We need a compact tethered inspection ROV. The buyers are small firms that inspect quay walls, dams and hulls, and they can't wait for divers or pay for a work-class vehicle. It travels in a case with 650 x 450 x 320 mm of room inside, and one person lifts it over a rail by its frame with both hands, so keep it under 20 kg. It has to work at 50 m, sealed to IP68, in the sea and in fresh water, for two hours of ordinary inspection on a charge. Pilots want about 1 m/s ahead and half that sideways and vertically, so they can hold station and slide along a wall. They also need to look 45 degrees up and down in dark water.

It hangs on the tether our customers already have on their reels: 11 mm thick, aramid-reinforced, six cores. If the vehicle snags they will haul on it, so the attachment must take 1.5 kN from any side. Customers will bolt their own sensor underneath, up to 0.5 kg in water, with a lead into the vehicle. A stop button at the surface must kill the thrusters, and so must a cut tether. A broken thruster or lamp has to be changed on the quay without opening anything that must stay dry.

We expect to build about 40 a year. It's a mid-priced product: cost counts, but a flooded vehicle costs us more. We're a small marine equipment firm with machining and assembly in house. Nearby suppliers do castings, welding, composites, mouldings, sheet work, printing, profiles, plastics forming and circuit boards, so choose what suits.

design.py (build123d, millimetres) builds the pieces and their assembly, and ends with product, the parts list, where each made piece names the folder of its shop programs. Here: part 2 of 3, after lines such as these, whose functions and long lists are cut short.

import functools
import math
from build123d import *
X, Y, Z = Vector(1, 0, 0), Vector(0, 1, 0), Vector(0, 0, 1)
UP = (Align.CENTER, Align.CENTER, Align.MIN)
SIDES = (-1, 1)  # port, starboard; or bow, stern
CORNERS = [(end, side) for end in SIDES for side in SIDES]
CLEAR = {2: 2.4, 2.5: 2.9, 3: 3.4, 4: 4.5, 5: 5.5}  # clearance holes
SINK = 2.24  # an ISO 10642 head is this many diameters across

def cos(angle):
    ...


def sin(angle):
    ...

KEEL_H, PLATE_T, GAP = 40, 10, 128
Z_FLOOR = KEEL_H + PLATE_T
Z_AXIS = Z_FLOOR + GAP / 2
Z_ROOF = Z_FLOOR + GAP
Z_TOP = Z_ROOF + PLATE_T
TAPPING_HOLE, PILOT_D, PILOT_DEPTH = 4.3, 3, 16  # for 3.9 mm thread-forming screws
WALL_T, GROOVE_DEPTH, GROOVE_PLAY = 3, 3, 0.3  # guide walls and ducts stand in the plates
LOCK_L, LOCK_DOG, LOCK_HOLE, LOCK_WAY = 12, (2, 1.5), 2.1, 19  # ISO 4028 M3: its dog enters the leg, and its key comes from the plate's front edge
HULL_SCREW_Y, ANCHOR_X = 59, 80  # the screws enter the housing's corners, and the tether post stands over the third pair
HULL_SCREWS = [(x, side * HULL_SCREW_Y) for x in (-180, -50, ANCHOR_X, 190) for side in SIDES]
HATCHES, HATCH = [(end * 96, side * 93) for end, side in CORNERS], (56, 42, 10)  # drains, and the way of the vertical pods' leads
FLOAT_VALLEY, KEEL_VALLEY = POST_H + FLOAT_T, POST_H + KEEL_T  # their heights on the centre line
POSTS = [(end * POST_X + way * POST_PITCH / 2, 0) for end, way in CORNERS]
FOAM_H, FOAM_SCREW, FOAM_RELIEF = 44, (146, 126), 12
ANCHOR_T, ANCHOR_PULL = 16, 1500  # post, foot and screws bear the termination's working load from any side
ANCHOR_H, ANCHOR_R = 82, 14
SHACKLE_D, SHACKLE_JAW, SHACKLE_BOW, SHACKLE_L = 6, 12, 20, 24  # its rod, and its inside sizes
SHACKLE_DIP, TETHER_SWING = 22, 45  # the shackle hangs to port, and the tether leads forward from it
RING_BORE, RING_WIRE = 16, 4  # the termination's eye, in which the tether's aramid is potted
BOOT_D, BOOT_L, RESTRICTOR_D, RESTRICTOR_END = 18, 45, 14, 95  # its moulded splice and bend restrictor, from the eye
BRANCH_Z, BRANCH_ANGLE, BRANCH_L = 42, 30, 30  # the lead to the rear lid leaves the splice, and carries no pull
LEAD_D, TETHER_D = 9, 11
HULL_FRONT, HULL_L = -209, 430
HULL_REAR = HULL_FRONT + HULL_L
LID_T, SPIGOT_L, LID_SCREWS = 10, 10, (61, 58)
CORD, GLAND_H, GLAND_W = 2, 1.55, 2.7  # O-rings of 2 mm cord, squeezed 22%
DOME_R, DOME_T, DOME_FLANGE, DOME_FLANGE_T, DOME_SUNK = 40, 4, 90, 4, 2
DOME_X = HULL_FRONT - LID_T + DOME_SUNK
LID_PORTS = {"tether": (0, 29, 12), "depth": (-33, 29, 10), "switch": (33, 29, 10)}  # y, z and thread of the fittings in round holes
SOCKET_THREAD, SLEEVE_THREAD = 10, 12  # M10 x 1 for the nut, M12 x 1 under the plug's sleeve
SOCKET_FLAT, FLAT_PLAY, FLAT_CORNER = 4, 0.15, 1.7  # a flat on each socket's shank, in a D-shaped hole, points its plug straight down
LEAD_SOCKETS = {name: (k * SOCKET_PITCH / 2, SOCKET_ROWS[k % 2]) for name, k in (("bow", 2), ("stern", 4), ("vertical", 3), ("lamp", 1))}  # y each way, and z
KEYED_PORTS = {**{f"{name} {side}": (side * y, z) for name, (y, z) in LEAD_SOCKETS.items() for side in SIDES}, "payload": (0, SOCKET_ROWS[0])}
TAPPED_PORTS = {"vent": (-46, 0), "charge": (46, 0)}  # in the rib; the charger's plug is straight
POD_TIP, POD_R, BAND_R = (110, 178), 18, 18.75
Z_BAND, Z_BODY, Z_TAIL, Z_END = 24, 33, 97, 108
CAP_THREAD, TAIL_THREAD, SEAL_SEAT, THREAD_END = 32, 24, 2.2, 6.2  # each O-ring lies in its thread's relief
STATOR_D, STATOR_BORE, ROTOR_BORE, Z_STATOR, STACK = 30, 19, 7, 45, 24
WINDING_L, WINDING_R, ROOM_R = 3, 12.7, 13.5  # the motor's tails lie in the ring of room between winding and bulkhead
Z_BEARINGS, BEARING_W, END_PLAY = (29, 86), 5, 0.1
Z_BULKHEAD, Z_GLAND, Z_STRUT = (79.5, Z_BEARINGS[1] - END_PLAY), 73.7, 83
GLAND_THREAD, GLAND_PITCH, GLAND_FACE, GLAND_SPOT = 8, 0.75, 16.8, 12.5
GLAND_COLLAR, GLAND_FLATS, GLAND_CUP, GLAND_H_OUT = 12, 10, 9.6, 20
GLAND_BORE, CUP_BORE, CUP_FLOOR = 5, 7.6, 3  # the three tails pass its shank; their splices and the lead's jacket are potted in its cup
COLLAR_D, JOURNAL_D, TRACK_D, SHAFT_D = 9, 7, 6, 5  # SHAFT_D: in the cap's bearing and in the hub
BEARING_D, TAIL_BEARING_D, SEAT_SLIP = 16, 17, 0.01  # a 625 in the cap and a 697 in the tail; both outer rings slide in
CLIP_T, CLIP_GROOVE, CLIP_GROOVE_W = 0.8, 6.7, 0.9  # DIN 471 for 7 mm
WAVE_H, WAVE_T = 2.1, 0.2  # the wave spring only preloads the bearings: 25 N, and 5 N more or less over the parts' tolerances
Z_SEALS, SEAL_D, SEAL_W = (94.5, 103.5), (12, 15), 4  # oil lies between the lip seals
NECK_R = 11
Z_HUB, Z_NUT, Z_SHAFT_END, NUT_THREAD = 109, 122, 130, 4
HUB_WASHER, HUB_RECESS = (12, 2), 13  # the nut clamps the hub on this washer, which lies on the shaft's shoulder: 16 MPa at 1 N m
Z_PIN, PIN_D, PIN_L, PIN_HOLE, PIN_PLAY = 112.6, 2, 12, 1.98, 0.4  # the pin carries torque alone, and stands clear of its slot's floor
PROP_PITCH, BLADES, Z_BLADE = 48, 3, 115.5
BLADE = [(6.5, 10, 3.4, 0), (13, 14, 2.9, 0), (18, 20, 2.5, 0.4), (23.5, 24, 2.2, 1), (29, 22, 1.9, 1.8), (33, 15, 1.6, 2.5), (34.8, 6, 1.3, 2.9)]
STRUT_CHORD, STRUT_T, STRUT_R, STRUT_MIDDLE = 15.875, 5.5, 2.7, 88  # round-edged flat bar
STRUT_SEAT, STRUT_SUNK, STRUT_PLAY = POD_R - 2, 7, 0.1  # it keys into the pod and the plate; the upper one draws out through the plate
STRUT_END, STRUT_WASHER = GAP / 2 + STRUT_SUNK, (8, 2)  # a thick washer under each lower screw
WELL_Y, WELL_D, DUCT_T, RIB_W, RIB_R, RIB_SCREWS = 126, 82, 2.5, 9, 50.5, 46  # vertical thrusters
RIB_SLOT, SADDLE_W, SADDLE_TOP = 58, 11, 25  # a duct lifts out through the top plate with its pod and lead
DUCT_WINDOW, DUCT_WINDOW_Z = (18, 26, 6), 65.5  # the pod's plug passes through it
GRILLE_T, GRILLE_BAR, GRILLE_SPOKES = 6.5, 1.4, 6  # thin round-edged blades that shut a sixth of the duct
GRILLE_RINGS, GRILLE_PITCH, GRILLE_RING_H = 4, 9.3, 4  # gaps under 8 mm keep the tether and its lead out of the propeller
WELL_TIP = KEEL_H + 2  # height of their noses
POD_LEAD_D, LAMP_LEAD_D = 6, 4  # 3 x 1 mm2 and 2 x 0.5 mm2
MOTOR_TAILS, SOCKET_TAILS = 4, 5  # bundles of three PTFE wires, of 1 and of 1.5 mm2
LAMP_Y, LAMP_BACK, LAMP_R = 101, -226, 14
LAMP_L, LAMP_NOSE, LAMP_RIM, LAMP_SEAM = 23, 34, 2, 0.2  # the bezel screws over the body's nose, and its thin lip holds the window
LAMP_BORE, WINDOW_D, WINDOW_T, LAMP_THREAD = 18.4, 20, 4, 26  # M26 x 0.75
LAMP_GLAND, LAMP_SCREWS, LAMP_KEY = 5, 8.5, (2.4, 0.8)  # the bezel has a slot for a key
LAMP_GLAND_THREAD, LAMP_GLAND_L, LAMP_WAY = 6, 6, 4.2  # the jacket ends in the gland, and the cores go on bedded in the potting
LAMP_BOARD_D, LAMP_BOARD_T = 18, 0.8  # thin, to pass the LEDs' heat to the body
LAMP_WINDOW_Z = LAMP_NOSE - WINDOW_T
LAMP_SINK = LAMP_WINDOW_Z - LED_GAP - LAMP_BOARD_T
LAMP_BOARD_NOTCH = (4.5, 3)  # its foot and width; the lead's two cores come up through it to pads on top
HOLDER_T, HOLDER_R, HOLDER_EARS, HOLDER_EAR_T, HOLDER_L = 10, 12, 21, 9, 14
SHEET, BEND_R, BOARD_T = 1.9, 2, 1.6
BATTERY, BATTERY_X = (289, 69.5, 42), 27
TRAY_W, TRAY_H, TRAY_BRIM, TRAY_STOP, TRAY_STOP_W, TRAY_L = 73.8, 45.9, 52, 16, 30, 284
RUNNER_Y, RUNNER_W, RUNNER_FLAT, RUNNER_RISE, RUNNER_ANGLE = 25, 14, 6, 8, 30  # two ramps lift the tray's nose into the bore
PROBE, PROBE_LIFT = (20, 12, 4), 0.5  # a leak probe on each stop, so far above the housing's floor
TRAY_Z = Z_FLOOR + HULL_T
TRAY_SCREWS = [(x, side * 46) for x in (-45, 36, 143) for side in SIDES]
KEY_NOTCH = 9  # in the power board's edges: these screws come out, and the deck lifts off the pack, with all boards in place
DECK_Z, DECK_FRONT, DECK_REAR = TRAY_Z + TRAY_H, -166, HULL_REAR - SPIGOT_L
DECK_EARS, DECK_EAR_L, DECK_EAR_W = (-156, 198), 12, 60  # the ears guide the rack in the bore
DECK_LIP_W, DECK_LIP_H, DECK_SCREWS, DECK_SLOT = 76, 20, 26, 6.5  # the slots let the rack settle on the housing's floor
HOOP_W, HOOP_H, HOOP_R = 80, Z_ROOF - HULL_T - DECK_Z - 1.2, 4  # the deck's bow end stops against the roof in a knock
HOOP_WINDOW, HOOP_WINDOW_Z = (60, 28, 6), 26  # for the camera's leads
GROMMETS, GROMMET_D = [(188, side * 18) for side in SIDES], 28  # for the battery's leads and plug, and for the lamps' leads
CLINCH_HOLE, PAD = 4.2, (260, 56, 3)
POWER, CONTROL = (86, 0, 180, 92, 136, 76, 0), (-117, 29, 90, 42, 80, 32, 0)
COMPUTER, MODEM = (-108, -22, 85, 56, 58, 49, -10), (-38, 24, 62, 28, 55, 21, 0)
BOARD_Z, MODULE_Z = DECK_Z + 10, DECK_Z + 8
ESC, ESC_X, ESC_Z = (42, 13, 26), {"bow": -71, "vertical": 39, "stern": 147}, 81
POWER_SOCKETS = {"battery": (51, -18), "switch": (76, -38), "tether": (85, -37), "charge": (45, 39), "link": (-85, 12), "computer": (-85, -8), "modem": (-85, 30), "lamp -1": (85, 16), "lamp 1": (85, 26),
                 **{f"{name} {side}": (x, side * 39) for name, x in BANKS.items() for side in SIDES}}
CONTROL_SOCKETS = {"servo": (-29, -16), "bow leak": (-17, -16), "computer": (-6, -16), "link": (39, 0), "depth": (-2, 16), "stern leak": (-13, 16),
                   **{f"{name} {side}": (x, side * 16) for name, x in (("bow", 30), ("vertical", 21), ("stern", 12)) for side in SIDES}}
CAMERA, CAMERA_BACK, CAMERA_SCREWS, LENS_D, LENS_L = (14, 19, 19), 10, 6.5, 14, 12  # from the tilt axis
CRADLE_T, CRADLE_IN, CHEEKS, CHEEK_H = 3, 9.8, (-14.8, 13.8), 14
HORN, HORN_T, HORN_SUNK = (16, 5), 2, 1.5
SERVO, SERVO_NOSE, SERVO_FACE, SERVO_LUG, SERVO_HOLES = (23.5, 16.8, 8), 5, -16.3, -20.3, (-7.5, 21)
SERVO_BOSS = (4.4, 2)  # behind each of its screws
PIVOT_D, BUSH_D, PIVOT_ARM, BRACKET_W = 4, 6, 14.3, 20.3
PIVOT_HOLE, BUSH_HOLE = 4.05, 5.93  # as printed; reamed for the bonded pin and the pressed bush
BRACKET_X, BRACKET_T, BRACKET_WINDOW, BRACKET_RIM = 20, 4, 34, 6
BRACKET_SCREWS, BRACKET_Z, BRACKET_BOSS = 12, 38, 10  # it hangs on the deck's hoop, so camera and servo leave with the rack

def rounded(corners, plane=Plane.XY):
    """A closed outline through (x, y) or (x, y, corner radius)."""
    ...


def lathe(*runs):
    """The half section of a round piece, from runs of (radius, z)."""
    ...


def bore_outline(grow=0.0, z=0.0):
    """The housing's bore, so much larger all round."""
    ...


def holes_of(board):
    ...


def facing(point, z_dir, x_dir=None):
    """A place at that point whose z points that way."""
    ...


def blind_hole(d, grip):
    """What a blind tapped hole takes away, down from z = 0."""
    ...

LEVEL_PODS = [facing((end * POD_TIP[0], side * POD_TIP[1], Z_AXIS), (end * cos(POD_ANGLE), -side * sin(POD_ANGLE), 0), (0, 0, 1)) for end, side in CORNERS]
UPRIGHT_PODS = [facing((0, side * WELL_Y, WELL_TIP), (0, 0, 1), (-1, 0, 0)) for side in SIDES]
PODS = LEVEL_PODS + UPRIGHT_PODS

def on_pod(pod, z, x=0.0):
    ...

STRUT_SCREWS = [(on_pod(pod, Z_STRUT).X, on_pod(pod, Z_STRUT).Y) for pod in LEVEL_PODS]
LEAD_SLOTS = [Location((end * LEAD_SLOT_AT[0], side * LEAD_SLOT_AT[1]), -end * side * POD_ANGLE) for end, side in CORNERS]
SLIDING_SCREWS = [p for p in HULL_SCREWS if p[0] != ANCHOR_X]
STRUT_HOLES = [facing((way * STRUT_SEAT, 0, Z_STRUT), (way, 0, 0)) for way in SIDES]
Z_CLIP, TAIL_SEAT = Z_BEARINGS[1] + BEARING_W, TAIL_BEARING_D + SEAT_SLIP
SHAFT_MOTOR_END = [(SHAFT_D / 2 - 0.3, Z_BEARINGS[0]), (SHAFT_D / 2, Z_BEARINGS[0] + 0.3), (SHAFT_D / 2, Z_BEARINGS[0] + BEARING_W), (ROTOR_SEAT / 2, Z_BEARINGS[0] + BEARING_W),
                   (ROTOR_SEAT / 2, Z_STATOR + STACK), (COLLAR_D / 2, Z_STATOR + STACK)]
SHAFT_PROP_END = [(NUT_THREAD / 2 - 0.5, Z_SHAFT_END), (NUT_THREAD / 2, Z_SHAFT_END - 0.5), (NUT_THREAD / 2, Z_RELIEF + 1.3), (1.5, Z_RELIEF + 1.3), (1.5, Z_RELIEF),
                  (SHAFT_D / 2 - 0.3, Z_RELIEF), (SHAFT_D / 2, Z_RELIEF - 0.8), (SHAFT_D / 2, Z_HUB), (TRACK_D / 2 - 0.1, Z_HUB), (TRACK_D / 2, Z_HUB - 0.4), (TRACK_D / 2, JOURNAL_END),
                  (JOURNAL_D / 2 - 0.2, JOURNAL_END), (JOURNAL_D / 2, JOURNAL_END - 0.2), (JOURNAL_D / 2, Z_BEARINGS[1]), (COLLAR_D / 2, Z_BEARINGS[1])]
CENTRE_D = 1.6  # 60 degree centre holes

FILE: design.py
def make_shaft():
    r, depth = CENTRE_D / 2, CENTRE_D * cos(30)
    with BuildPart() as shaft:
        revolve(lathe([(0, Z_BEARINGS[0] + depth), (r, Z_BEARINGS[0])], SHAFT_MOTOR_END, SHAFT_PROP_END[::-1], [(r, Z_SHAFT_END), (0, Z_SHAFT_END - depth)]), Axis.Z)
        with BuildSketch(Plane.XY.offset(Z_CLIP)):
            Circle(JOURNAL_D)
            Circle(CLIP_GROOVE / 2, mode=Mode.SUBTRACT)
        extrude(amount=CLIP_GROOVE_W, mode=Mode.SUBTRACT)
        with Locations(facing((0, 0, Z_PIN), (1, 0, 0))):
            Hole(PIN_HOLE / 2)
    return shaft.part


HUB_BORE = SHAFT_D + 0.1


def make_left_propeller():
    with BuildPart() as blade:
        for r, chord, thick, skew in BLADE:
            with BuildSketch(Plane((-r, -skew, Z_BLADE), x_dir=(0, 1, 0), z_dir=(1, 0, 0))):
                Ellipse(chord / 2, thick / 2, rotation=math.degrees(math.atan(PROP_PITCH / (2 * math.pi * r))))
        loft()
    with BuildPart() as prop:
        revolve(lathe([(0, Z_HUB), (NECK_R - 1, Z_HUB), (NECK_R - 1.5, Z_NUT - 4, 12), (6.5, Z_NUT), (0, Z_NUT)]), Axis.Z)
        with PolarLocations(0, BLADES):
            add(blade.part)
        with Locations((0, 0, Z_HUB)):
            Hole(HUB_BORE / 2)
            Hole(HUB_RECESS / 2, HUB_WASHER[1])
            Box(PIN_L + 0.6, PIN_D + 0.3, Z_PIN + PIN_D / 2 + PIN_PLAY - Z_HUB, align=UP, mode=Mode.SUBTRACT)  # the drive pin's slot
    return prop.part


def make_right_propeller():
    with BuildPart() as prop:
        mirror(make_left_propeller(), about=Plane.XZ)
    return prop.part


def make_strut():
    """It stands along x, from its pocket in the pod."""
    with BuildPart() as strut:
        with BuildSketch(Plane((STRUT_SEAT, 0, STRUT_MIDDLE), x_dir=(0, 0, 1), z_dir=(1, 0, 0))):
            RectangleRounded(STRUT_CHORD, STRUT_T, STRUT_R)
        extrude(amount=STRUT_END - STRUT_SEAT)
        with Locations(STRUT_HOLES[1]):
            Hole(CLEAR[3] / 2)
    return strut.part


def duct_vane():
    """A flat vane along x, from its saddle on the pod to the duct's wall."""
    with BuildPart() as vane:
        for x, width in ((POD_R - 1.5, SADDLE_W), (SADDLE_TOP, STRUT_T)):
            with BuildSketch(Plane((x, 0, STRUT_MIDDLE), x_dir=(0, 0, 1), z_dir=(1, 0, 0))):
                SlotOverall(STRUT_CHORD, width)
        loft()
        extrude(vane.faces().sort_by(Axis.X)[-1], WELL_D / 2 + 1 - SADDLE_TOP)
        Cylinder(POD_R, Z_END, align=UP, mode=Mode.SUBTRACT)
    return vane.part


def duct_section():
    with BuildSketch() as section:
        Circle(WELL_D / 2 + DUCT_T)
        RectangleRounded(2 * RIB_R, RIB_W, 1.5)
        Circle(WELL_D / 2, mode=Mode.SUBTRACT)
    return section.sketch


def make_duct():
    foot, top = Z_FLOOR - GROOVE_DEPTH - WELL_TIP, Z_ROOF - WELL_TIP
    with BuildPart() as duct:
        extrude(Pos(0, 0, foot) * duct_section(), top - foot)
        with PolarLocations(0, 2):
            add(duct_vane())
        with Locations(STRUT_HOLES[1]):
            Hole(CLEAR[3] / 2)
        with BuildSketch(Plane.YZ.offset(-RIB_R)):
            with Locations((0, DUCT_WINDOW_Z)):
                RectangleRounded(*DUCT_WINDOW)
        extrude(amount=RIB_R - WELL_D / 2 + DUCT_T, mode=Mode.SUBTRACT)
        with Locations(*[(way * RIB_SCREWS, 0, z) for way in SIDES for z in (foot, top)]):
            Hole(PILOT_D / 2, PILOT_DEPTH)
    return duct.part


def make_grille():
    with BuildPart() as grille:
        extrude(duct_section(), GRILLE_T)
        with BuildSketch(Plane.XZ):
            with Locations(*[((WELL_D + GRILLE_BAR) / 2 - k * GRILLE_PITCH, GRILLE_T / 2) for k in range(1, GRILLE_RINGS + 1)]):
                SlotOverall(GRILLE_RING_H, GRILLE_BAR, rotation=90)
        revolve(axis=Axis.Z)
        hub = (WELL_D + GRILLE_BAR) / 2 - GRILLE_RINGS * GRILLE_PITCH
        for k in range(GRILLE_SPOKES):
            with BuildSketch(Plane.YZ.rotated((0, 0, k * 360 / GRILLE_SPOKES)).offset(hub)):
                with Locations((0, GRILLE_T / 2)):
                    SlotOverall(GRILLE_T - 0.5, GRILLE_BAR, rotation=90)
            extrude(amount=WELL_D / 2 + 1 - hub)
        with GridLocations(2 * RIB_SCREWS, 0, 2, 1):
            Hole(TAPPING_HOLE / 2)
    return grille.part


# ================================================================ lamp, with x up
LAMP_RELIEF = 1.6
LAMP_OUTSIDE = [(LAMP_R - 1, 0), (LAMP_R, 1), (LAMP_R, LAMP_L - 0.3), (LAMP_R - 0.3, LAMP_L), (LAMP_THREAD / 2 - 0.6, LAMP_L), (LAMP_THREAD / 2 - 0.6, LAMP_L + LAMP_RELIEF),
                (LAMP_THREAD / 2, LAMP_L + LAMP_RELIEF), (LAMP_THREAD / 2, LAMP_NOSE - 0.6), (LAMP_THREAD / 2 - 0.6, LAMP_NOSE)]
LAMP_INSIDE = [(WINDOW_D / 2 + 1.5, LAMP_NOSE), (WINDOW_D / 2 + 1.2, LAMP_NOSE - 0.5), (WINDOW_D / 2 + 1.2, LAMP_NOSE - SEAL_SEAT), (WINDOW_D / 2 + 0.1, LAMP_NOSE - SEAL_SEAT),
               (WINDOW_D / 2 + 0.1, LAMP_WINDOW_Z), (LAMP_BORE / 2, LAMP_WINDOW_Z), (LAMP_BORE / 2, LAMP_SINK)]
LAMP_GRIP = 6
GLAND_TAPPED, GLAND_DRILLED = LAMP_GLAND_L + 2 * GLAND_PITCH, LAMP_GLAND_L + 4 * GLAND_PITCH


def make_lamp_body():
    with BuildPart() as body:
        revolve(lathe([(0, 0)], LAMP_OUTSIDE, LAMP_INSIDE, [(0, LAMP_SINK)]), Axis.Z)
        with Locations((LAMP_GLAND, 0, 0)):
            Hole(LAMP_WAY / 2, LAMP_SINK)
            Hole(LAMP_GLAND_THREAD / 2, GLAND_TAPPED)
            Hole((LAMP_GLAND_THREAD - GLAND_PITCH) / 2, GLAND_DRILLED)
        with Locations(*[facing((0, way * LAMP_SCREWS, 0), (0, 0, -1)) for way in SIDES]):
            add(blind_hole(3, LAMP_GRIP), mode=Mode.SUBTRACT)
    return body.part


RING_BACK, RING_FRONT = LAMP_L + LAMP_SEAM, LAMP_NOSE + LAMP_RIM
RING_OUTSIDE = [(LAMP_R - 0.2, RING_BACK), (LAMP_R, RING_BACK + 0.2), (LAMP_R, RING_FRONT - 0.6), (LAMP_R - 0.6, RING_FRONT)]
RING_FLARE = [(LAMP_R - 2.4, RING_FRONT), (LAMP_BORE / 2, LAMP_NOSE + 0.3)]
RING_INSIDE = [(LAMP_BORE / 2, LAMP_NOSE), (LAMP_THREAD / 2 + 0.1, LAMP_NOSE), (LAMP_THREAD / 2 + 0.1, LAMP_NOSE - LAMP_RELIEF), (LAMP_THREAD / 2, LAMP_NOSE - LAMP_RELIEF), (LAMP_THREAD / 2, RING_BACK)]


def make_lamp_bezel():
    with BuildPart() as ring:
        revolve(lathe(RING_OUTSIDE, RING_FLARE, RING_INSIDE), Axis.Z)
        with Locations((0, 0, RING_FRONT - LAMP_KEY[1])):
            Box(3 * LAMP_R, LAMP_KEY[0], LAMP_RIM, align=UP, mode=Mode.SUBTRACT)
    return ring.part


def make_lamp_board():
    with BuildPart() as board:
        with BuildSketch():
            Circle(LAMP_BOARD_D / 2)
            with Locations((LAMP_BOARD_NOTCH[0] + LAMP_BOARD_D / 2, 0)):
                SlotOverall(LAMP_BOARD_D, LAMP_BOARD_NOTCH[1], mode=Mode.SUBTRACT)
        extrude(amount=LAMP_BOARD_T)
    return board.part


def make_lamp_holder():
    with BuildPart() as holder:
        with BuildSketch():
            Circle(HOLDER_R)
            with Locations((-PLATE_T + 2, 0)):
                Rectangle(HOLDER_R, 4 * HOLDER_R, align=(Align.MAX, Align.CENTER), mode=Mode.SUBTRACT)
        extrude(amount=-HOLDER_T)
        with BuildSketch(Plane((0, 0, -HOLDER_L / 2), x_dir=(0, 1, 0), z_dir=(1, 0, 0))):
            RectangleRounded(2 * HOLDER_EARS + 12, HOLDER_L, 4)
            with Locations((0, -HOLDER_T)):
                Rectangle(2 * HOLDER_R + 2, HOLDER_L, mode=Mode.SUBTRACT)
            with GridLocations(2 * HOLDER_EARS, 0, 2, 1):
                Circle(TAPPING_HOLE / 2, mode=Mode.SUBTRACT)
        extrude(amount=HOLDER_EAR_T)
        with Locations((LAMP_GLAND, 0)):
            Hole(5)
        with GridLocations(0, 2 * LAMP_SCREWS, 1, 2):
            Hole(CLEAR[3] / 2)
    return holder.part


# ================================================================ rack, boards and camera
def bent_strip(corners, plane, width):
    """A strip of sheet, so wide across the plane, bent along a middle line."""
    with BuildPart() as strip:
        with BuildLine(plane) as line:
            FilletPolyline(*corners, radius=BEND_R + SHEET / 2)
        with BuildSketch(Plane(line.wire() @ 0, x_dir=plane.z_dir, z_dir=line.wire() % 0)):
            Rectangle(width, SHEET)
        sweep(path=line.wire())
    return strip.part


TRAY_STOP_X = TRAY_L / 2 + BEND_R + SHEET / 2 + 1
RUNNER_KNEE, RUNNER_L = TRAY_L / 2 + RUNNER_FLAT, RUNNER_RISE / sin(RUNNER_ANGLE)


def make_battery_tray():
    low, high, wall = SHEET / 2, TRAY_H - SHEET / 2, (TRAY_W - SHEET) / 2
    with BuildPart() as tray:
        add(bent_strip([(-TRAY_BRIM, high), (-wall, high), (-wall, low), (wall, low), (wall, high), (TRAY_BRIM, high)], Plane.YZ, TRAY_L))
        add(bent_strip([(-TRAY_STOP_X, TRAY_STOP), (-TRAY_STOP_X, low), (TRAY_STOP_X, low), (TRAY_STOP_X, TRAY_STOP)], Plane.XZ, TRAY_STOP_W))
        with GridLocations(0, 2 * RUNNER_Y, 1, 2):
            add(bent_strip([(1 - TRAY_L / 2, low), (-RUNNER_KNEE, low), (-RUNNER_KNEE - RUNNER_L * cos(RUNNER_ANGLE), low + RUNNER_RISE)], Plane.XZ, RUNNER_W))
        with Locations(*[(x - BATTERY_X, y) for x, y in TRAY_SCREWS]):
            Hole(CLINCH_HOLE / 2)
    return tray.part


DECK_END, HOOP_X = DECK_REAR - BEND_R - SHEET - 1, DECK_FRONT - BEND_R - SHEET - 1
STANDOFFS, SMALL_STANDOFFS = holes_of(POWER) + holes_of(CONTROL), holes_of(COMPUTER) + holes_of(MODEM)


def deck_plan():
    edge = [(DECK_FRONT, TRAY_BRIM, 2)]
    for x in DECK_EARS:
        edge += [(x - DECK_EAR_L / 2, TRAY_BRIM, 1), (x - DECK_EAR_L / 2, DECK_EAR_W, 3), (x + DECK_EAR_L / 2, DECK_EAR_W, 3), (x + DECK_EAR_L / 2, TRAY_BRIM, 1)]
    edge += [(DECK_END, TRAY_BRIM, 0)]
    with BuildSketch() as plan:
        add(rounded(edge + [(x, -y, r) for x, y, r in edge[::-1]]))
        for places, d in ((GROMMETS, GROMMET_D), (TRAY_SCREWS, CLEAR[3]), (STANDOFFS + SMALL_STANDOFFS, CLINCH_HOLE)):
            with Locations(*places):
                Circle(d / 2, mode=Mode.SUBTRACT)
    return plan.sketch


def make_deck():
    with BuildPart() as deck:
        extrude(deck_plan(), SHEET)
        add(bent_strip([(DECK_END - 1, SHEET / 2), (DECK_REAR - SHEET / 2, SHEET / 2), (DECK_REAR - SHEET / 2, DECK_LIP_H)], Plane.XZ, DECK_LIP_W))
        add(bent_strip([(DECK_FRONT + 1, SHEET / 2), (HOOP_X + SHEET / 2, SHEET / 2), (HOOP_X + SHEET / 2, HOOP_H)], Plane.XZ, HOOP_W))
        fillet(deck.edges().filter_by(Axis.X).group_by(Axis.Z)[-1], HOOP_R)
        with BuildSketch(Plane.YZ.offset(HOOP_X)):
            with Locations((0, HOOP_WINDOW_Z)):
                RectangleRounded(*HOOP_WINDOW)
            with Locations(*[(side * BRACKET_SCREWS, Z_AXIS + BRACKET_Z - DECK_Z) for side in SIDES]):
                Circle(TAPPING_HOLE / 2)
        extrude(amount=SHEET, mode=Mode.SUBTRACT)
        with BuildSketch(Plane.YZ.offset(DECK_REAR)):
            with Locations(*[(side * DECK_SCREWS, Z_AXIS - DECK_Z) for side in SIDES]):
                SlotOverall(DECK_SLOT, CLEAR[4], rotation=90)
        extrude(amount=-SHEET, mode=Mode.SUBTRACT)
    return deck.part


def make_battery_pad():
    with BuildPart() as pad:
        with BuildSketch():
            RectangleRounded(PAD[0], PAD[1], 6)
        extrude(amount=PAD[2])
    return pad.part


def bare_board(board, hole, notches=()):
    with BuildPart() as card:
        with BuildSketch():
            RectangleRounded(board[2], board[3], 3)
            for places, d in ((holes_of(board), hole), (notches, KEY_NOTCH)):
                for x, y in places:
                    with Locations((x - board[0], y - board[1])):
                        Circle(d / 2, mode=Mode.SUBTRACT)
        extrude(amount=BOARD_T)
    return card.part


def make_power_board():
    return bare_board(POWER, 3.2, [(x, y) for x, y in TRAY_SCREWS if abs(x - POWER[0]) < POWER[2] / 2])


def make_control_board():
    return bare_board(CONTROL, 3.2)


def across(y):
    """A plane square to the tilt axis at that y; it looks to port."""
    return Plane.XZ.offset(-y)


def make_camera_bracket():  # drawn about the tilt axis
    inner = SERVO_LUG + CRADLE_T
    with BuildPart() as bracket:
        with BuildSketch(Plane.YZ.offset(BRACKET_X)):
            with Locations((0, -BRACKET_WINDOW / 2 - BRACKET_RIM)):
                RectangleRounded(2 * BRACKET_W, BRACKET_WINDOW / 2 + BRACKET_Z + 2 * BRACKET_RIM, BRACKET_RIM, align=(Align.CENTER, Align.MIN))
            with Locations(((inner + PIVOT_ARM) / 2, 0)):
                Rectangle(PIVOT_ARM - inner, BRACKET_WINDOW, mode=Mode.SUBTRACT)
        extrude(amount=BRACKET_T)
        with BuildSketch(Plane.YZ.offset(BRACKET_X)):
            with Locations((0, BRACKET_Z)):
                SlotOverall(2 * BRACKET_SCREWS + BRACKET_BOSS, BRACKET_BOSS)
        extrude(amount=HOOP_X - DOME_X - BRACKET_X)
        with Locations(*[facing((BRACKET_X, side * BRACKET_SCREWS, BRACKET_Z), (1, 0, 0)) for side in SIDES]):
            Hole(PILOT_D / 2)
        root, end = BRACKET_X + BRACKET_T + 3, SERVO_HOLES[0] - 4
        extrude(rounded([(root, -15, 2), (root, 15, 2), (end, 7, 3), (end, -7, 3)], across(inner)), CRADLE_T)  # the servo's arm
        extrude(rounded([(BRACKET_X, -13), (BRACKET_X, 13), (-6, 5, 4), (-6, -5, 4)], across(BRACKET_W)), BRACKET_W - PIVOT_ARM)  # the pivot's arm
        with Locations(*[facing((x, inner, 0), (0, 1, 0)) for x in SERVO_HOLES]):
            Cylinder(SERVO_BOSS[0] / 2, SERVO_BOSS[1], align=UP)
            Hole(1.7 / 2, CRADLE_T)
        with BuildSketch(across(inner)):
            with Locations((SERVO[0] / 2 - SERVO_NOSE, 0)):
                Rectangle(SERVO[0] + 0.5, SERVO[2] + 0.5)
        extrude(amount=CRADLE_T, mode=Mode.SUBTRACT)
        with Locations(facing((0, BRACKET_W, 0), (0, 1, 0))):
            Hole(PIVOT_HOLE / 2, BRACKET_W - PIVOT_ARM)
    return bracket.part


def make_camera_cradle():
    back = CAMERA_BACK + CRADLE_T
    with BuildPart() as cradle:
        extrude(rounded([(back, -CAMERA[2] / 2, 2), (back, CAMERA[2] / 2, 2), (-6, CHEEK_H / 2 - 1, 4), (-6, 1 - CHEEK_H / 2, 4)], across(CHEEKS[1])), CHEEKS[1] - CHEEKS[0])
        with Locations((CAMERA_BACK, 0)):
            Box(2 * back, 2 * CRADLE_IN, 2 * back, align=(Align.MAX, Align.CENTER, Align.CENTER), mode=Mode.SUBTRACT)
        with BuildSketch(across(CHEEKS[0] + HORN_SUNK)):  # the servo's horn keys into this groove
            with Locations((HORN[0] - HORN[1] / 2, 0)):
                SlotOverall(2 * HORN[0] + 0.2, HORN[1] + 0.2)
        extrude(amount=HORN_SUNK, mode=Mode.SUBTRACT)
        with Locations(facing((0, -CRADLE_IN, 0), (0, 1, 0))):
            CounterBoreHole(CLEAR[2] / 2, 2.4, 2.1, CRADLE_IN)
        with Locations(facing((0, CHEEKS[1], 0), (0, 1, 0))):
            Hole(BUSH_HOLE / 2, CHEEKS[1] - CRADLE_IN)
        with BuildSketch(Plane.YZ.offset(CAMERA_BACK)):
            Circle(3)
            with GridLocations(2 * CAMERA_SCREWS, 0, 2, 1):
                Circle(CLEAR[2] / 2)
        extrude(amount=CRADLE_T, mode=Mode.SUBTRACT)
    return cradle.part


# ================================================================ bought parts, drawn simply
def turned(*points):
    with BuildPart() as part:
        revolve(lathe(points), Axis.Z)
    return part.part


def ring(bore, outside, z, length):
    return turned((bore / 2, z), (outside / 2, z), (outside / 2, z + length), (bore / 2, z + length))


def screw(d, length, head, key, tip=0.12):
    """A shank down from z = 0 under a head of that half section, with its socket."""
    with BuildPart() as part:
        revolve(lathe([(0, -length), (d / 2 - tip * d, -length), (d / 2, -length + tip * d)], head, [(0, head[-1][1])]), Axis.Z)
        with BuildSketch(Plane.XY.offset(head[-1][1])):
            RegularPolygon(key / 2, 6, major_radius=False)
        extrude(amount=-0.4 * d, mode=Mode.SUBTRACT)
    return part.part

def cap_screw(d, length):  # ISO 4762
    r, key = {2: (1.9, 1.5), 2.5: (2.25, 2), 3: (2.75, 2.5), 4: (3.5, 3), 5: (4.25, 4)}[d]
    return screw(d, length, [(d / 2, 0), (r, 0), (r, 0.9 * d), (r - 0.1 * d, d)], key)


def button_screw(d, length):  # ISO 7380
    return screw(d, length, [(d / 2, 0), (0.95 * d, 0), (0.95 * d, 0.1 * d), (0.75 * d, 0.36 * d), (0.4 * d, 0.55 * d)], 0.6 * d)


def sunk_screw(d, length):  # ISO 10642
    return screw(d, length, [(d / 2, (1 - SINK) * d / 2), (SINK * d / 2, 0)], 0.63 * d)


def tapping_screw(d, length):
    return screw(d, length, [(d / 2, 0), (0.95 * d, 0), (0.95 * d, 0.48 * d), (0.63 * d, 0.83 * d)], 0.5 * d, 0.4)


def sunk_tapping_screw(d, length):
    return screw(d, length, [(d / 2, -d / 2), (d, 0)], 0.6 * d, 0.45)


def nut(d, flats, height, collar=0.0):
    with BuildPart() as part:
        with BuildSketch():
            RegularPolygon(flats / 2, 6, major_radius=False)
        extrude(amount=height)
        if collar:
            Cylinder(flats / 2 - 0.2, height + collar, align=UP)
        Hole(d / 2)
    return part.part


def dowel(d, length):  # ISO 2338
    return turned((0, 0), (0.4 * d, 0), (d / 2, 0.1 * d), (d / 2, length - 0.1 * d), (0.4 * d, length), (0, length))


def o_ring(bore, cord):
    with BuildPart() as part:
        Torus((bore + cord) / 2, cord / 2)
    return part.part


def lid_o_ring(grow):
    """An O-ring as it lies round a lid's spigot."""
    path = bore_outline(grow).wire()
    with BuildPart() as part:
        with BuildSketch(Plane(path @ 0, z_dir=path % 0)):
            Circle(CORD / 2)
        sweep(path=path)
    return part.part


def lip_seal(outside):
    """Its rubber case and its lip are drawn a little into bore and shaft."""
    r, lip = outside / 2 + 0.08, TRACK_D / 2 - 0.1
    return turned((r, 0), (r, SEAL_W), (r - 1, SEAL_W), (r - 1, 1), (lip + 1.3, 1), (lip + 0.8, SEAL_W - 0.6), (lip, SEAL_W - 0.6), (lip, SEAL_W - 1.4), (lip + 0.6, 0))


def make_wave_spring():
    """Drawn as one turn, 0.15 into the cap and into the bearing."""
    edge = lambda r: Spline(*[(r * cos(a), r * sin(a), (WAVE_H + 0.3 - WAVE_T) * (1 + cos(3 * a)) / 2 - 0.15) for a in range(0, 360, 15)], periodic=True).edge()
    waves = Face.make_surface_from_curves(edge(6), edge(BEARING_D / 2 - 0.1))
    with BuildPart() as spring:
        extrude(waves, WAVE_T, dir=Z)
    return spring.part


def make_circlip():
    with BuildPart() as clip:
        with BuildSketch():
            Circle(CLIP_GROOVE / 2 + 1.4)
            Circle(CLIP_GROOVE / 2, mode=Mode.SUBTRACT)
            Rectangle(JOURNAL_D, 0.8, align=(Align.MIN, Align.CENTER), mode=Mode.SUBTRACT)
        extrude(amount=CLIP_T)
    return clip.part


def make_guard_screw():
    """ISO 4028, with its dog under z = 0."""
    dog, length = LOCK_DOG
    return screw(dog, length, [(dog / 2, 0), (1.2, 0), (1.5, 0.3), (1.5, LOCK_L - length)], 1.5)


BOW_X, SHACKLE_EYE = SHACKLE_L - SHACKLE_BOW / 2, SHACKLE_D + 0.5


def make_shackle():
    """Its pin lies along y, and its bow along x."""
    with BuildPart() as shackle:
        with BuildSketch(Plane(Location((BOW_X, 0, 0), -140) * Plane.XZ.location)):
            with Locations(((SHACKLE_BOW + SHACKLE_D) / 2, 0)):
                Circle(SHACKLE_D / 2)
        revolve(axis=Axis((BOW_X, 0, 0), Z), revolution_arc=280)
        with Locations(*[facing((0, side * SHACKLE_JAW / 2, 0), (0, side, 0)) for side in SIDES]):
            Cylinder(SHACKLE_EYE, SHACKLE_D, align=UP)
            Hole(SHACKLE_D / 2)
        with Locations(facing((0, -SHACKLE_JAW / 2, 0), (0, 1, 0))):
            Hole(SHACKLE_D / 2 + 0.15, SHACKLE_D + 1)
        with Locations(facing((0, -SHACKLE_JAW / 2 - SHACKLE_D, 0), (0, -1, 0))):  # the seat of the pin's collar
            Cylinder(SHACKLE_EYE, SHACKLE_D, align=UP, mode=Mode.SUBTRACT)
    return shackle.part


def make_shackle_pin():
    """Its collar tightens on the shackle's plain eye, and a seizing wire goes through its head."""
    with BuildPart() as pin:
        revolve(lathe([(0, -SHACKLE_JAW - 2 * SHACKLE_D), (SHACKLE_D / 2, -SHACKLE_JAW - 2 * SHACKLE_D), (SHACKLE_D / 2, 0), (5, 0), (5, 2), (0, 2)]), Axis.Z)
        with Locations(facing((0, 0, 5), (1, 0, 0))):
            Cylinder(4.5, 3)
            Hole(1.2)
    return pin.part


BRANCH = Pos(0, 0, BRANCH_Z) * Rot(0, 180 - BRANCH_ANGLE, 0)


def make_termination():
    """The tether leaves along z from the middle of the eye."""
    eye = (RING_BORE + RING_WIRE) / 2
    with BuildPart() as boot:
        Torus(eye, RING_WIRE / 2, rotation=(0, 90, 0))
        revolve(lathe([(0, eye - 1), (5, eye - 1), (BOOT_D / 2, eye + 6, 4), (BOOT_D / 2, BOOT_L), (RESTRICTOR_D / 2, RESTRICTOR_END), (TETHER_D / 2, RESTRICTOR_END), (TETHER_D / 2, BOOT_L), (0, BOOT_L)]), Axis.Z)
        with Locations(BRANCH):
            Cylinder(LEAD_D / 2 + 2, BRANCH_L, align=UP)
    return boot.part


def make_grommet():
    r = GROMMET_D / 2
    return turned((r - 2.5, -2, 1), (r + 2.5, -2, 1), (r + 2.5, 0), (r, 0), (r, SHEET), (r + 2.5, SHEET), (r + 2.5, SHEET + 2, 1), (r - 2.5, SHEET + 2, 1))


def hull_fitting(thread, shank, flats, hexagon, height, bore=0.0, keyed=False):
    """A bulkhead fitting with an O-ring under its hexagon; the thread points down from z = 0, and a keyed one has its flat toward x."""
    with BuildPart() as part:
        with BuildSketch():
            RegularPolygon(flats / 2, 6, major_radius=False)
        extrude(amount=hexagon)
        revolve(lathe([(0, -shank), (thread / 2, -shank), (thread / 2, 0), (0.4 * flats, 0), (0.4 * flats, height - 1), (0.4 * flats - 1, height), (0, height)]), Axis.Z)
        if bore:
            Hole(bore / 2)
        if keyed:
            with Locations((SOCKET_FLAT, 0, 0)):
                Box(thread, thread, shank, align=(Align.MIN, Align.CENTER, Align.MAX), mode=Mode.SUBTRACT)
    return part.part


def make_lead_gland():
    """An O-ring lies under its collar."""
    shank, r, cup = GLAND_FACE - ROOM_R, GLAND_THREAD / 2, GLAND_CUP / 2
    with BuildPart() as gland:
        revolve(lathe([(0, -shank), (r, -shank), (r, 0), (GLAND_COLLAR / 2, 0), (GLAND_COLLAR / 2, 2), (cup, 2), (cup, GLAND_H_OUT - 0.5), (cup - 0.5, GLAND_H_OUT), (0, GLAND_H_OUT)]), Axis.Z)
        with BuildSketch(Plane.XY.offset(2)):
            RegularPolygon(GLAND_FLATS / 2, 6, major_radius=False)
        extrude(amount=4)
        with Locations((0, 0, GLAND_H_OUT)):
            CounterBoreHole(GLAND_BORE / 2, CUP_BORE / 2, GLAND_H_OUT - CUP_FLOOR)
    return gland.part


def block(size, edge=1.0):
    with BuildPart() as part:
        Box(*size, align=UP)
        fillet(part.edges(), edge)
    return part.part


def bearing_rings(bore, outside, land):
    """The outer ring with the balls drawn as a band, and the inner ring, so far across its land, with their raceway."""
    top, floor = land / 2, land / 2 - 0.35
    race = lambda gap: [(top + gap, 0), (top + gap, 1.8 + 4 * gap), (floor + gap, 1.8 + 4 * gap), (floor + gap, 3.2 - 4 * gap), (top + gap, 3.2 - 4 * gap), (top + gap, BEARING_W)]
    return turned(*race(0.03), (outside / 2, BEARING_W), (outside / 2, 0)), turned(*race(0), (bore / 2, BEARING_W), (bore / 2, 0))


def make_stator():
    r, bore, end = STATOR_D / 2, STATOR_BORE / 2, Z_STATOR + STACK
    winding = lambda z, way: [(bore + 0.5, z), (bore + 0.5, z + way * WINDING_L, 1), (WINDING_R, z + way * WINDING_L, 1), (WINDING_R, z)]
    return turned((bore, Z_STATOR), *winding(Z_STATOR, -1), (r, Z_STATOR), (r, end), *winding(end, 1)[::-1], (bore, end))


def make_dome():
    with BuildPart() as dome:
        Sphere(DOME_R, arc_size1=0, align=UP)
        Cylinder(DOME_FLANGE / 2, DOME_FLANGE_T, align=UP)
        Sphere(DOME_R - DOME_T, mode=Mode.SUBTRACT)
    return dome.part


def make_anode():
    with BuildPart() as anode:
        Cone(13, 11, 8, align=UP)
        Hole(CLEAR[4] / 2)
    return anode.part


PLUG_Z, PLUG_REACH, PLUG_THREAD = 22, 20, 16
LEAD_PLUG_Z, LEAD_PLUG_REACH = 19, 15


def make_tether_plug():
    with BuildPart() as plug:
        revolve(lathe([(0, 14), (PLUG_THREAD / 2, 14), (PLUG_THREAD / 2, 6), (11, 6), (11, 18), (8, 18), (8, PLUG_Z + 8, 4), (0, PLUG_Z + 8)]), Axis.Z)
        with Locations(facing((0, 0, PLUG_Z + 1), (1, 0, 0))):
            Cone(6.5, 5, PLUG_REACH, align=UP)
    return plug.part


def plug_sleeve(top):
    return [(0, 11), (SLEEVE_THREAD / 2, 11), (SLEEVE_THREAD / 2, 4), (7.5, 4), (7.5, 14), (5.5, 14), (5.5, top, 3), (0, top)]


def make_lead_plug():
    with BuildPart() as plug:
        revolve(lathe(plug_sleeve(LEAD_PLUG_Z + 6)), Axis.Z)
        with Locations(facing((0, 0, LEAD_PLUG_Z), (-1, 0, 0))):
            Cone(4.6, 4, LEAD_PLUG_REACH, align=UP)
    return plug.part


def module(board, parts):
    """A bought board with its larger parts as (x, y, length, width, height)."""
    with BuildPart() as card:
        add(bare_board(board, 2.7))
        for x, y, *size in parts:
            with Locations((x, y, BOARD_T)):
                Box(*size, align=UP)
    return card.part


def make_camera():
    with BuildPart() as camera:
        with Locations((CAMERA_BACK - CAMERA[0] / 2, 0)):
            Box(*CAMERA)
        with Locations(facing((CAMERA_BACK - CAMERA[0], 0, 0), (-1, 0, 0))):
            Cylinder(LENS_D / 2, LENS_L, align=UP)
        with Locations(*[facing((CAMERA_BACK, side * CAMERA_SCREWS, 0), (1, 0, 0)) for side in SIDES]):
            Hole(2 / 2, 5)
    return camera.part


def make_servo():
    with BuildPart() as case:
        with Locations((SERVO[0] / 2 - SERVO_NOSE, SERVO_FACE - SERVO[1] / 2)):
            Box(*SERVO)
        with BuildSketch(across(SERVO_LUG)):
            with Locations((sum(SERVO_HOLES) / 2, 0)):
                RectangleRounded(SERVO[0] + 10, SERVO[2], 1)
                with GridLocations(SERVO_HOLES[1] - SERVO_HOLES[0], 0, 2, 1):
                    Circle(CLEAR[2] / 2, mode=Mode.SUBTRACT)
        extrude(amount=1.2)
        with Locations(facing((0, SERVO_FACE, 0), (0, 1, 0))):
            Hole(4.05 / 2, 6)
    return case.part


def make_servo_horn():
    face = CHEEKS[0] + HORN_SUNK
    with BuildPart() as horn:
        with BuildSketch(across(face)):
            with Locations(((HORN[0] - HORN[1]) / 2, 0)):
                SlotOverall(*HORN)
        extrude(amount=HORN_T)
        with Locations(facing((0, face, 0), (0, -1, 0))):
            Cylinder(4 / 2, face - SERVO_FACE + 6, align=UP)
            Cylinder(2 / 2, 6, align=UP, mode=Mode.SUBTRACT)
    return horn.part


# ================================================================ where things stand
HULL = facing((HULL_FRONT, 0, Z_AXIS), (1, 0, 0), (0, 1, 0))
REAR_LID = facing((HULL_REAR, 0, Z_AXIS), (-1, 0, 0), (0, -1, 0))
BOW_FACE = facing((HULL_FRONT - LID_T, 0, Z_AXIS), (-1, 0, 0), (0, -1, 0))
DOME = BOW_FACE * Pos(0, 0, -DOME_SUNK)
TILT_AXIS = Pos(DOME_X, 0, Z_AXIS)
LAMPS = [facing((LAMP_BACK, side * LAMP_Y, Z_FLOOR), (-1, 0, 0), (0, 0, 1)) for side in SIDES]
ANCHOR = facing((ANCHOR_X + ANCHOR_T / 2, 0, Z_TOP + ANCHOR_H), (1, 0, 0), (0, 1, 0))
SHACKLE = facing((ANCHOR_X, 0, Z_TOP + ANCHOR_H), (0, -sin(SHACKLE_DIP), cos(SHACKLE_DIP)), (0, -cos(SHACKLE_DIP), -sin(SHACKLE_DIP)))
TERMINATION = SHACKLE * Location((BOW_X, 0, 0), -TETHER_SWING) * facing(((SHACKLE_BOW + RING_BORE) / 2, 0, 0), (1, 0, 0), (0, -1, 0))
FITTINGS = {name: facing((HULL_REAR + LID_T, y, Z_AXIS + z), (1, 0, 0), (0, 0, 1)) for name, (y, z, *_) in {**LID_PORTS, **KEYED_PORTS, **TAPPED_PORTS}.items()}
SOCKET_PLACES = [FITTINGS[f"{name} {side}"] for name in LEAD_SOCKETS for side in SIDES]
NUT_PLACES = [FITTINGS[name] for name in ("depth", "switch", *KEYED_PORTS)]
ANODE = facing((HULL_REAR + LID_T, 0, Z_AXIS), (1, 0, 0))
FLIP = Rot(180, 0, 0)
ESC_PLACES = [(x, side) for x in ESC_X.values() for side in SIDES]
PROBES = [facing((BATTERY_X + end * (TRAY_STOP_X + SHEET / 2), 0, TRAY_Z + PROBE_LIFT + PROBE[1] / 2), (end, 0, 0), (0, 1, 0)) for end in SIDES]
THRUSTERS = ["bow port", "bow starboard", "stern port", "stern starboard", "vertical port", "vertical starboard"]
RIGHT_HANDED, LEFT_HANDED = (0, 1, 4), (2, 3, 5)  # parallel pods push together and turn against each other, so their torques cancel


def up(points, z):
    return [Pos(x, y, z) for x, y in points]


def down(points, z):
    return [Pos(x, y, z) * FLIP for x, y in points]


def lifted(places, by):
    return [place * Pos(0, 0, by) for place in places]


HULL_SEATS = down(HULL_SCREWS, KEEL_H) + up(SLIDING_SCREWS, Z_TOP)
POST_FEET = down(POSTS, KEEL_H) + up(POSTS, Z_TOP)
COVER_SEATS = lifted(POST_FEET[:len(POSTS)], KEEL_VALLEY) + lifted(POST_FEET[len(POSTS):], FLOAT_VALLEY)
STRUT_SEATS = down(STRUT_SCREWS, KEEL_H)
DUCT_SEATS = [pod * facing((way * RIB_R, 0, Z_STRUT), (way, 0, 0)) for pod in UPRIGHT_PODS for way in SIDES]
FOAM_PLACES = [Pos(0, 0, Z_TOP + FOAM_H * (end != side)) * Rot(180 * (side < 0), 180 * (end < 0), 0) for end, side in CORNERS]  # two lie upside down


# ================================================================ cables
def way(d, finish, corners):
    """A cable along straight runs between corners, bent on three diameters' radius or more."""
    points = [Vector(*c) for c in corners]
    runs = [(b - a).normalized() for a, b in zip(points, points[1:])]
    through = [(points[0], runs[0])]
    for corner, before, after in zip(points[1:], runs, runs[1:]):
        half = before.get_angle(after) / 2
        reach = 3.1 * d * sin(half) / cos(half)
        through += [(corner - before * reach, before), (corner + after * reach, after)]
    through += [(points[-1], runs[-1])]
    return {"d": d, "finish": finish, "through": [["frame", [round(v, 2) for v in p], [round(v, 4) for v in t]] for p, t in through]}


def drape(d, finish, points, start, end, held):
    """A free cable in one sweep through the points; it leaves the first and meets the last in the given directions. The termination holds the first so many."""
    points = [Vector(*p) for p in points]
    runs = [(b - a).normalized() for a, b in zip(points, points[1:])]
    ways = [Vector(*start), *[a + b for a, b in zip(runs, runs[1:])], Vector(*end)]
    return {"d": d, "finish": finish, "through": [["tether end" if k < held else "frame", [round(v, 2) for v in p], [round(v, 4) for v in t.normalized()]] for k, (p, t) in enumerate(zip(points, ways))]}


def hop(d, finish, start, z, end):
    """Up from one socket, across at that height and down to another."""
    return way(d, finish, [start, (*start[:2], z), (*end[:2], z), end])


def socket(board, name):
    x, y = (POWER_SOCKETS if board is POWER else CONTROL_SOCKETS)[name]
    return board[0] + x, board[1] + y, BOARD_Z + BOARD_T


def over(point, z):
    return [(*point[:2], z), point]


def on_side(side, points):
    return [(x, side * y, z) for x, y, z in points]


GAP_Y, LANE_Y = TRAY_BRIM + 3, TRAY_BRIM + 6.5  # power and signal leads pass the deck
KEEL_LANE = KEEL_H - 10  # height of the leads inside the keel


def to_plug(name, x):
    """From that x along the keel, out at its stern and up to the starboard plug."""
    y, z = LEAD_SOCKETS[name]
    boot = HULL_REAR + LID_T + LEAD_PLUG_Z
    return [(x, y, KEEL_LANE), (boot, y, KEEL_LANE), (boot, y, Z_AXIS + z - LEAD_PLUG_REACH)]


def down_slot(end, along, z):
    """From that height down through a starboard slot, so far from its middle."""
    x, y, _ = (LEAD_SLOTS[CORNERS.index((end, 1))] * Pos(along, 0)).position
    return [(x, y, z), (x, y, KEEL_LANE)]


def outside_leads(side):
    bow, stern, vertical = [tuple(on_pod(pod, Z_GLAND, -GLAND_FACE - CUP_FLOOR)) for pod in PODS[1::2]]
    high, hatch = Z_FLOOR + LAMP_GLAND, HATCHES[-1]
    pods = [[bow, (*bow[:2], 67), (-138, 124, KEEL_LANE), (-80, 47, KEEL_LANE), (90, 47, KEEL_LANE), *to_plug("bow", 175)],
            [stern, (*stern[:2], 67), (141, 124, 36), (126, 100, KEEL_LANE - 7), (170, 72, KEEL_LANE - 4), *to_plug("stern", 212)],
            [vertical, (66, *vertical[1:]), (*hatch, 80), (*hatch, KEEL_LANE), *to_plug("vertical", 190)]]
    lamp = [(LAMP_BACK - LAMP_GLAND_L / 2, LAMP_Y, high), (LAMP_BACK + 28, LAMP_Y, high), *down_slot(-1, -10, high), (-88, 39, KEEL_LANE), (85, 39, KEEL_LANE), *to_plug("lamp", 170)]
    return [*[way(POD_LEAD_D, "#b98f86 rubber", on_side(side, run)) for run in pods], way(LAMP_LEAD_D, "black rubber", on_side(side, lamp))]


def potted_leads():
    """From each winding to the splices in its gland, and from each lamp's gland to its board."""
    return [*[way(MOTOR_TAILS, "copper", [on_pod(pod, Z_GLAND, -r) for r in (WINDING_R - 2, GLAND_FACE + CUP_FLOOR)]) for pod in PODS],
            *[way(1.3, colour, [(lamp * Pos(LAMP_GLAND + 0.5, dy, z)).position for z in (LAMP_GLAND_L / 2, LAMP_SINK + LAMP_BOARD_T)]) for lamp in LAMPS for colour, dy in (("red rubber", 0.7), ("black rubber", -0.7))]]


def from_socket(name, straight):
    """A starboard socket's tail, as far as it runs straight into the hull."""
    y, z = LEAD_SOCKETS[name]
    return [(FITTING_END, y, Z_AXIS + z), (FITTING_END - straight, y, Z_AXIS + z)]


def socket_tails(side):
    """They are tied along the tray, above and below the speed controllers."""
    lane, above, below, upper, lower = TRAY_W / 2 + 3, ESC_Z + ESC[2] / 2 + 3, ESC_Z - ESC[2] / 2 - 4, ESC_Z + 7, ESC_Z - 7
    end = {name: x + ESC[0] / 2 for name, x in ESC_X.items()}
    motors = [[*from_socket("bow", 7), (180, lane, above), (end["bow"] + 30, lane, above), (end["bow"] + 10, lane, upper), (end["bow"], lane, upper)],
              [*from_socket("vertical", 7), (178, lane, below), (end["vertical"] + 30, lane, below), (end["vertical"] + 10, lane, lower), (end["vertical"], lane, lower)],
              [*from_socket("stern", 7), (end["stern"] + 12, LEAD_SOCKETS["stern"][0], upper - 2), (end["stern"], LEAD_SOCKETS["stern"][0], upper - 2)]]
    pins, riser = socket(POWER, f"lamp {side}"), GROMMETS[1][0] + 4
    rise = GROMMETS[1][1] + 2 * side - 3
    lamp = [*on_side(side, from_socket("lamp", 6)), (riser, rise, 78), (riser, rise, 134), *over(pins, 134)]
    return [*[way(SOCKET_TAILS, "black rubber", on_side(side, run)) for run in motors], way(3, "black rubber", lamp)]


def esc_leads(name, side, far, turn, high, signal_z):
    x, y, low = ESC_X[name], TRAY_W / 2 + ESC[1] - 3.5, ESC_Z - 5
    outlet, pins = socket(POWER, f"{name} {side}"), socket(CONTROL, f"{name} {side}")
    power = [(x + far * ESC[0] / 2, y, low), (turn, y, low), (turn, GAP_Y, low + 18), (turn, GAP_Y, high), (outlet[0] - 13, GAP_Y, high)]
    signal = [(x, TRAY_W / 2 + ESC[1], ESC_Z), (x, LANE_Y, ESC_Z), (x, LANE_Y, signal_z)] + [(pins[0], LANE_Y, signal_z)] * (abs(x - pins[0]) > 10)
    return [way(4, "red rubber", on_side(side, power) + over(outlet, high)), way(1.5, "white rubber", on_side(side, signal) + over(pins, signal_z))]


def leak_leads():
    bow, stern = [tuple(on_pod(probe, PROBE[2])) for probe in PROBES]
    x, y, pins = GROMMETS[1][0] - 4, GROMMETS[1][1] + 8, socket(CONTROL, "stern leak")
    return [way(1.5, "yellow rubber", [bow, (-138, *bow[1:]), (-138, -GAP_Y, 84), (-138, -GAP_Y, 130), *over(socket(CONTROL, "bow leak"), 130)]),
            way(1.5, "yellow rubber", [stern, (x, *stern[1:]), (x, y, 80), (x, y, 146), (x, LANE_Y, 146), (pins[0], LANE_Y, 146), *over(pins, 146)])]


def inner_end(name, dy=0.0):
    y, z, *_ = {**LID_PORTS, **KEYED_PORTS, **TAPPED_PORTS}[name]
    return FITTING_END, y + dy, Z_AXIS + z


def on_module(board, x, y, height):
    return board[0] + x, board[1] + y, MODULE_Z + BOARD_T + height


def from_jack(y, height):
    """A lead that leaves one of the computer's jacks, straight for the length of its plug and bend."""
    return [on_module(COMPUTER, JACK_FACE + run, y, height) for run in (0, PLUG_RUN)]


FITTING_SHANK = 19
FITTING_END = HULL_REAR + LID_T - FITTING_SHANK
JACK_FACE, NETWORK_Y, USB_Y, HEADER_Y, HEADER_H, PLUG_RUN = 45, 17.8, (-1, -19), 24.5, 8.5, 45
COMPUTER_PARTS = [(-10, HEADER_Y, 51, 5, HEADER_H), (-13, 4, 15, 15, 8), (JACK_FACE - 10.5, NETWORK_Y, 21, 16, 13.5), *[(JACK_FACE - 8.5, y, 17, 13, 16) for y in USB_Y]]  # header, processor, network, USB
MODEM_PARTS = [(-16, 0, 14, 16, 12), (0, 0, 12, 12, 4), (16, 0, 10, 20, 9)]  # network, chip, terminals


def cables():
    plug = (FITTINGS["tether"] * Pos(PLUG_REACH, 0, PLUG_Z + 1)).position
    branch, battery, rear, riser, slot = TERMINATION * BRANCH, socket(POWER, "battery"), BATTERY_X + BATTERY[0] / 2, HOOP_X - 8, GROMMETS[0][0] + 3
    usb, network = from_jack(USB_Y[0], 12), from_jack(NETWORK_Y, 7)
    payload, payload_jack = inner_end("payload"), from_jack(USB_Y[1], 12)[0]
    camera = way(2.5, "black rubber", [(DOME_X + 26, 0, Z_AXIS), (riser, 0, Z_AXIS), (riser, 0, 134), (COMPUTER[0] - 42, -6, 134), (COMPUTER[0] - 22, usb[1][1], 150), (*usb[1][:2], 150), *usb[::-1]])
    camera["through"][0] = ["camera", [DOME_X + CAMERA_BACK, 0, Z_AXIS], [1, 0, 0]]
    servo_y = SERVO_FACE - SERVO[1] + 4
    servo = [(DOME_X + SERVO[0] - SERVO_NOSE, servo_y, Z_AXIS), (riser - 5, servo_y, Z_AXIS), (riser - 5, socket(CONTROL, "servo")[1], 128), *over(socket(CONTROL, "servo"), 128)]
    return [
        drape(TETHER_D, "black rubber", [on_pod(TERMINATION, BOOT_L), on_pod(TERMINATION, RESTRICTOR_END - 10), on_pod(TERMINATION, RESTRICTOR_END), (-24, -115, 225), (-37, -157, 213), (-42, -199, 196), (-31, -218, 160), (6, -221, 95),
                                         (27, -225, 28), (38, -230, -40), (33, -235, -115), (15, -240, -200)], axis_of(TERMINATION), (-0.2, 0, -1), 3),
        drape(LEAD_D, "#b5d96a rubber", [on_pod(branch, BRANCH_L), (58, -2, 278), (84, 13, 294), (122, 15, 302), (172, 9, 301), (222, 2, 283), (256, 0, 250), (262, 0, 205), plug],
              axis_of(branch), -Z, 1),
        *[lead for side in SIDES for lead in outside_leads(side) + socket_tails(side)],
        *potted_leads(),
        *[lead for side in SIDES for lane in (("bow", side, 1, -30, 143, 136), ("vertical", side, -1, 2, 138, 139), ("stern", side, -1, 72, 148, 142)) for lead in esc_leads(*lane)],
        *[way(5.5, colour, [(rear, battery[1] + dy, 84), (slot, battery[1] + dy, 84), (slot, battery[1] + dy, battery[2] + 5), (battery[0], battery[1] + dy, battery[2] + 5)])
          for colour, dy in (("red rubber", -5.5), ("black rubber", 5.5))],
        way(4, "red rubber", [inner_end("charge"), (slot + 6, *inner_end("charge")[1:]), (slot - 14, 39, 140), *over(socket(POWER, "charge"), 140)]),
        way(2.5, "blue rubber", [inner_end("switch"), (slot + 8, *inner_end("switch")[1:]), (slot - 2, 12, 150), *over(socket(POWER, "switch"), 150)]),
        way(2.5, "orange rubber", [inner_end("tether", -2), (slot + 8, *inner_end("tether", -2)[1:]), *over(socket(POWER, "tether"), inner_end("tether")[2])]),
        way(2.5, "green rubber", [inner_end("tether", 2), (slot + 12, *inner_end("tether", 2)[1:]), (slot + 12, 2, 160), *over(on_module(MODEM, 16, 6, 9), 160)]),
        way(2, "green rubber", [inner_end("depth"), (slot + 10, *inner_end("depth")[1:]), (slot + 10, inner_end("depth")[1], 164), *over(socket(CONTROL, "depth"), 164)]),
        *leak_leads(),
        hop(5, "grey rubber", socket(POWER, "link"), 152, socket(CONTROL, "link")),
        hop(3, "red rubber", socket(POWER, "computer"), 155, on_module(COMPUTER, -33, HEADER_Y, HEADER_H)),
        hop(2.5, "red rubber", socket(POWER, "modem"), 134, on_module(MODEM, 16, -6, 9)),
        way(4, "blue rubber", [*network, (*network[1][:2], 144), *over(on_module(MODEM, -16, -3, 12), 144)]),
        hop(2, "grey rubber", socket(CONTROL, "computer"), 134, on_module(COMPUTER, -25, HEADER_Y, HEADER_H)),
        way(2.5, "white rubber", [payload, (slot + 15, *payload[1:]), (slot + 5, GROMMETS[1][1], payload[2]), (slot + 5, GROMMETS[1][1], 138), (25, -25, 138), (5, *payload_jack[1:]), payload_jack]),
        *[way(1.2, colour, [(x, y + dy, z) for x, y, z in servo]) for colour, dy in (("brown rubber", -1.3), ("red rubber", 0), ("orange rubber", 1.3))],
        camera]


# ================================================================ order of assembly
def copies(name, *numbers):
    return [f"{name}-{n}" for n in numbers]


def first(name, count, after=0):
    return copies(name, *range(after + 1, after + count + 1))


def put(names, direction=None, travel=30):
    step = {"put": [names] if isinstance(names, str) else names}
    return step if direction is None else {**step, "from": [round(v, 6) for v in direction], "travel": travel}


def group(name, *steps):
    return {"group": name, "steps": list(steps)}


def axis_of(place):
    return Plane(place).z_dir


def propeller_of(n):
    return f"Right propeller-{RIGHT_HANDED.index(n) + 1}" if n in RIGHT_HANDED else f"Left propeller-{LEFT_HANDED.index(n) + 1}"


def bearing(name, k):
    return [f"{name} outer ring-{k}", f"{name} inner ring-{k}"]


def thruster_steps(n):
    """One thruster, built aside; a vertical one goes into its duct before it gets its propeller."""
    k, aft, top = n + 1, axis_of(PODS[n]), Plane(PODS[n]).x_dir
    parts = [group(f"tail {k}", put(f"Pod tail-{k}"), put(f"Inner lip seal-{k}", aft), put(f"Outer lip seal-{k}", aft), put(f"Tail O-ring-{k}", -aft)),
             group(f"rotor {k}", put(f"Shaft-{k}"), put(f"Rotor-{k}", -aft, 45), put(bearing("Bearing", k), -aft)),
             group(f"cap {k}", put(f"Pod cap-{k}"), put(f"Wave spring-{k}", aft), put(f"Cap O-ring-{k}", aft))]
    # The stator's long tails are threaded through the open port first, in view, and drawn up as it follows. The gland is screwed in over them; the lead is spliced on at its mouth, and potted in its cup.
    # The seals go on over a thimble that covers the hub's seat, and the threads and flanges are greased.
    pod = [put(f"Pod body-{k}"), put(f"Wire guard-{k}", aft), put(f"Stator-{k}", -aft, 45), put(f"Lead gland-{k}", -top), put(f"@rotor {k}", -aft, 110),
           put(bearing("Tail bearing", k), aft, 50), put(f"Circlip-{k}", aft, 45), put(f"@tail {k}", aft, 50), put(f"@cap {k}", -aft), put(f"Oil screw-{k}", top), put(f"Pod nose-{k}", -aft)]
    prop = [put(f"Hub washer-{k}", aft), put(f"Drive pin-{k}", top, 14), put(propeller_of(n), aft), put(f"Propeller washer-{k}", aft), put(f"Propeller nut-{k}", aft)]
    if PODS[n] in LEVEL_PODS:
        return [*parts, group(f"thruster {k}", *pod, *prop)]
    well = k - len(LEVEL_PODS)
    screws = [step for j, way in enumerate(SIDES, 2 * well - 1) for step in (put(f"Washer M3-{j}", top * way), put(f"Duct screw-{j}", top * way, 50))]
    return [*parts, group(f"pod {k}", *pod), group(f"thruster {k}", put(f"Duct-{well}"), put(f"@pod {k}", -aft, 140), *screws, *prop)]


def lamp_steps(k):
    """The lead comes in through the empty gland and is soldered on top of the board; the gland is potted last."""
    return group(f"lamp {k}", put(f"Lamp body-{k}"), put(f"Lamp gland-{k}", X), put(f"Lamp board-{k}", -X), put(f"Lamp window-{k}", -X), put(f"Lamp O-ring-{k}", -X),
                 put(f"Lamp bezel-{k}", -X), put(f"Lamp holder-{k}", X), put(first("Lamp screw", 2, 2 * k - 2), X))
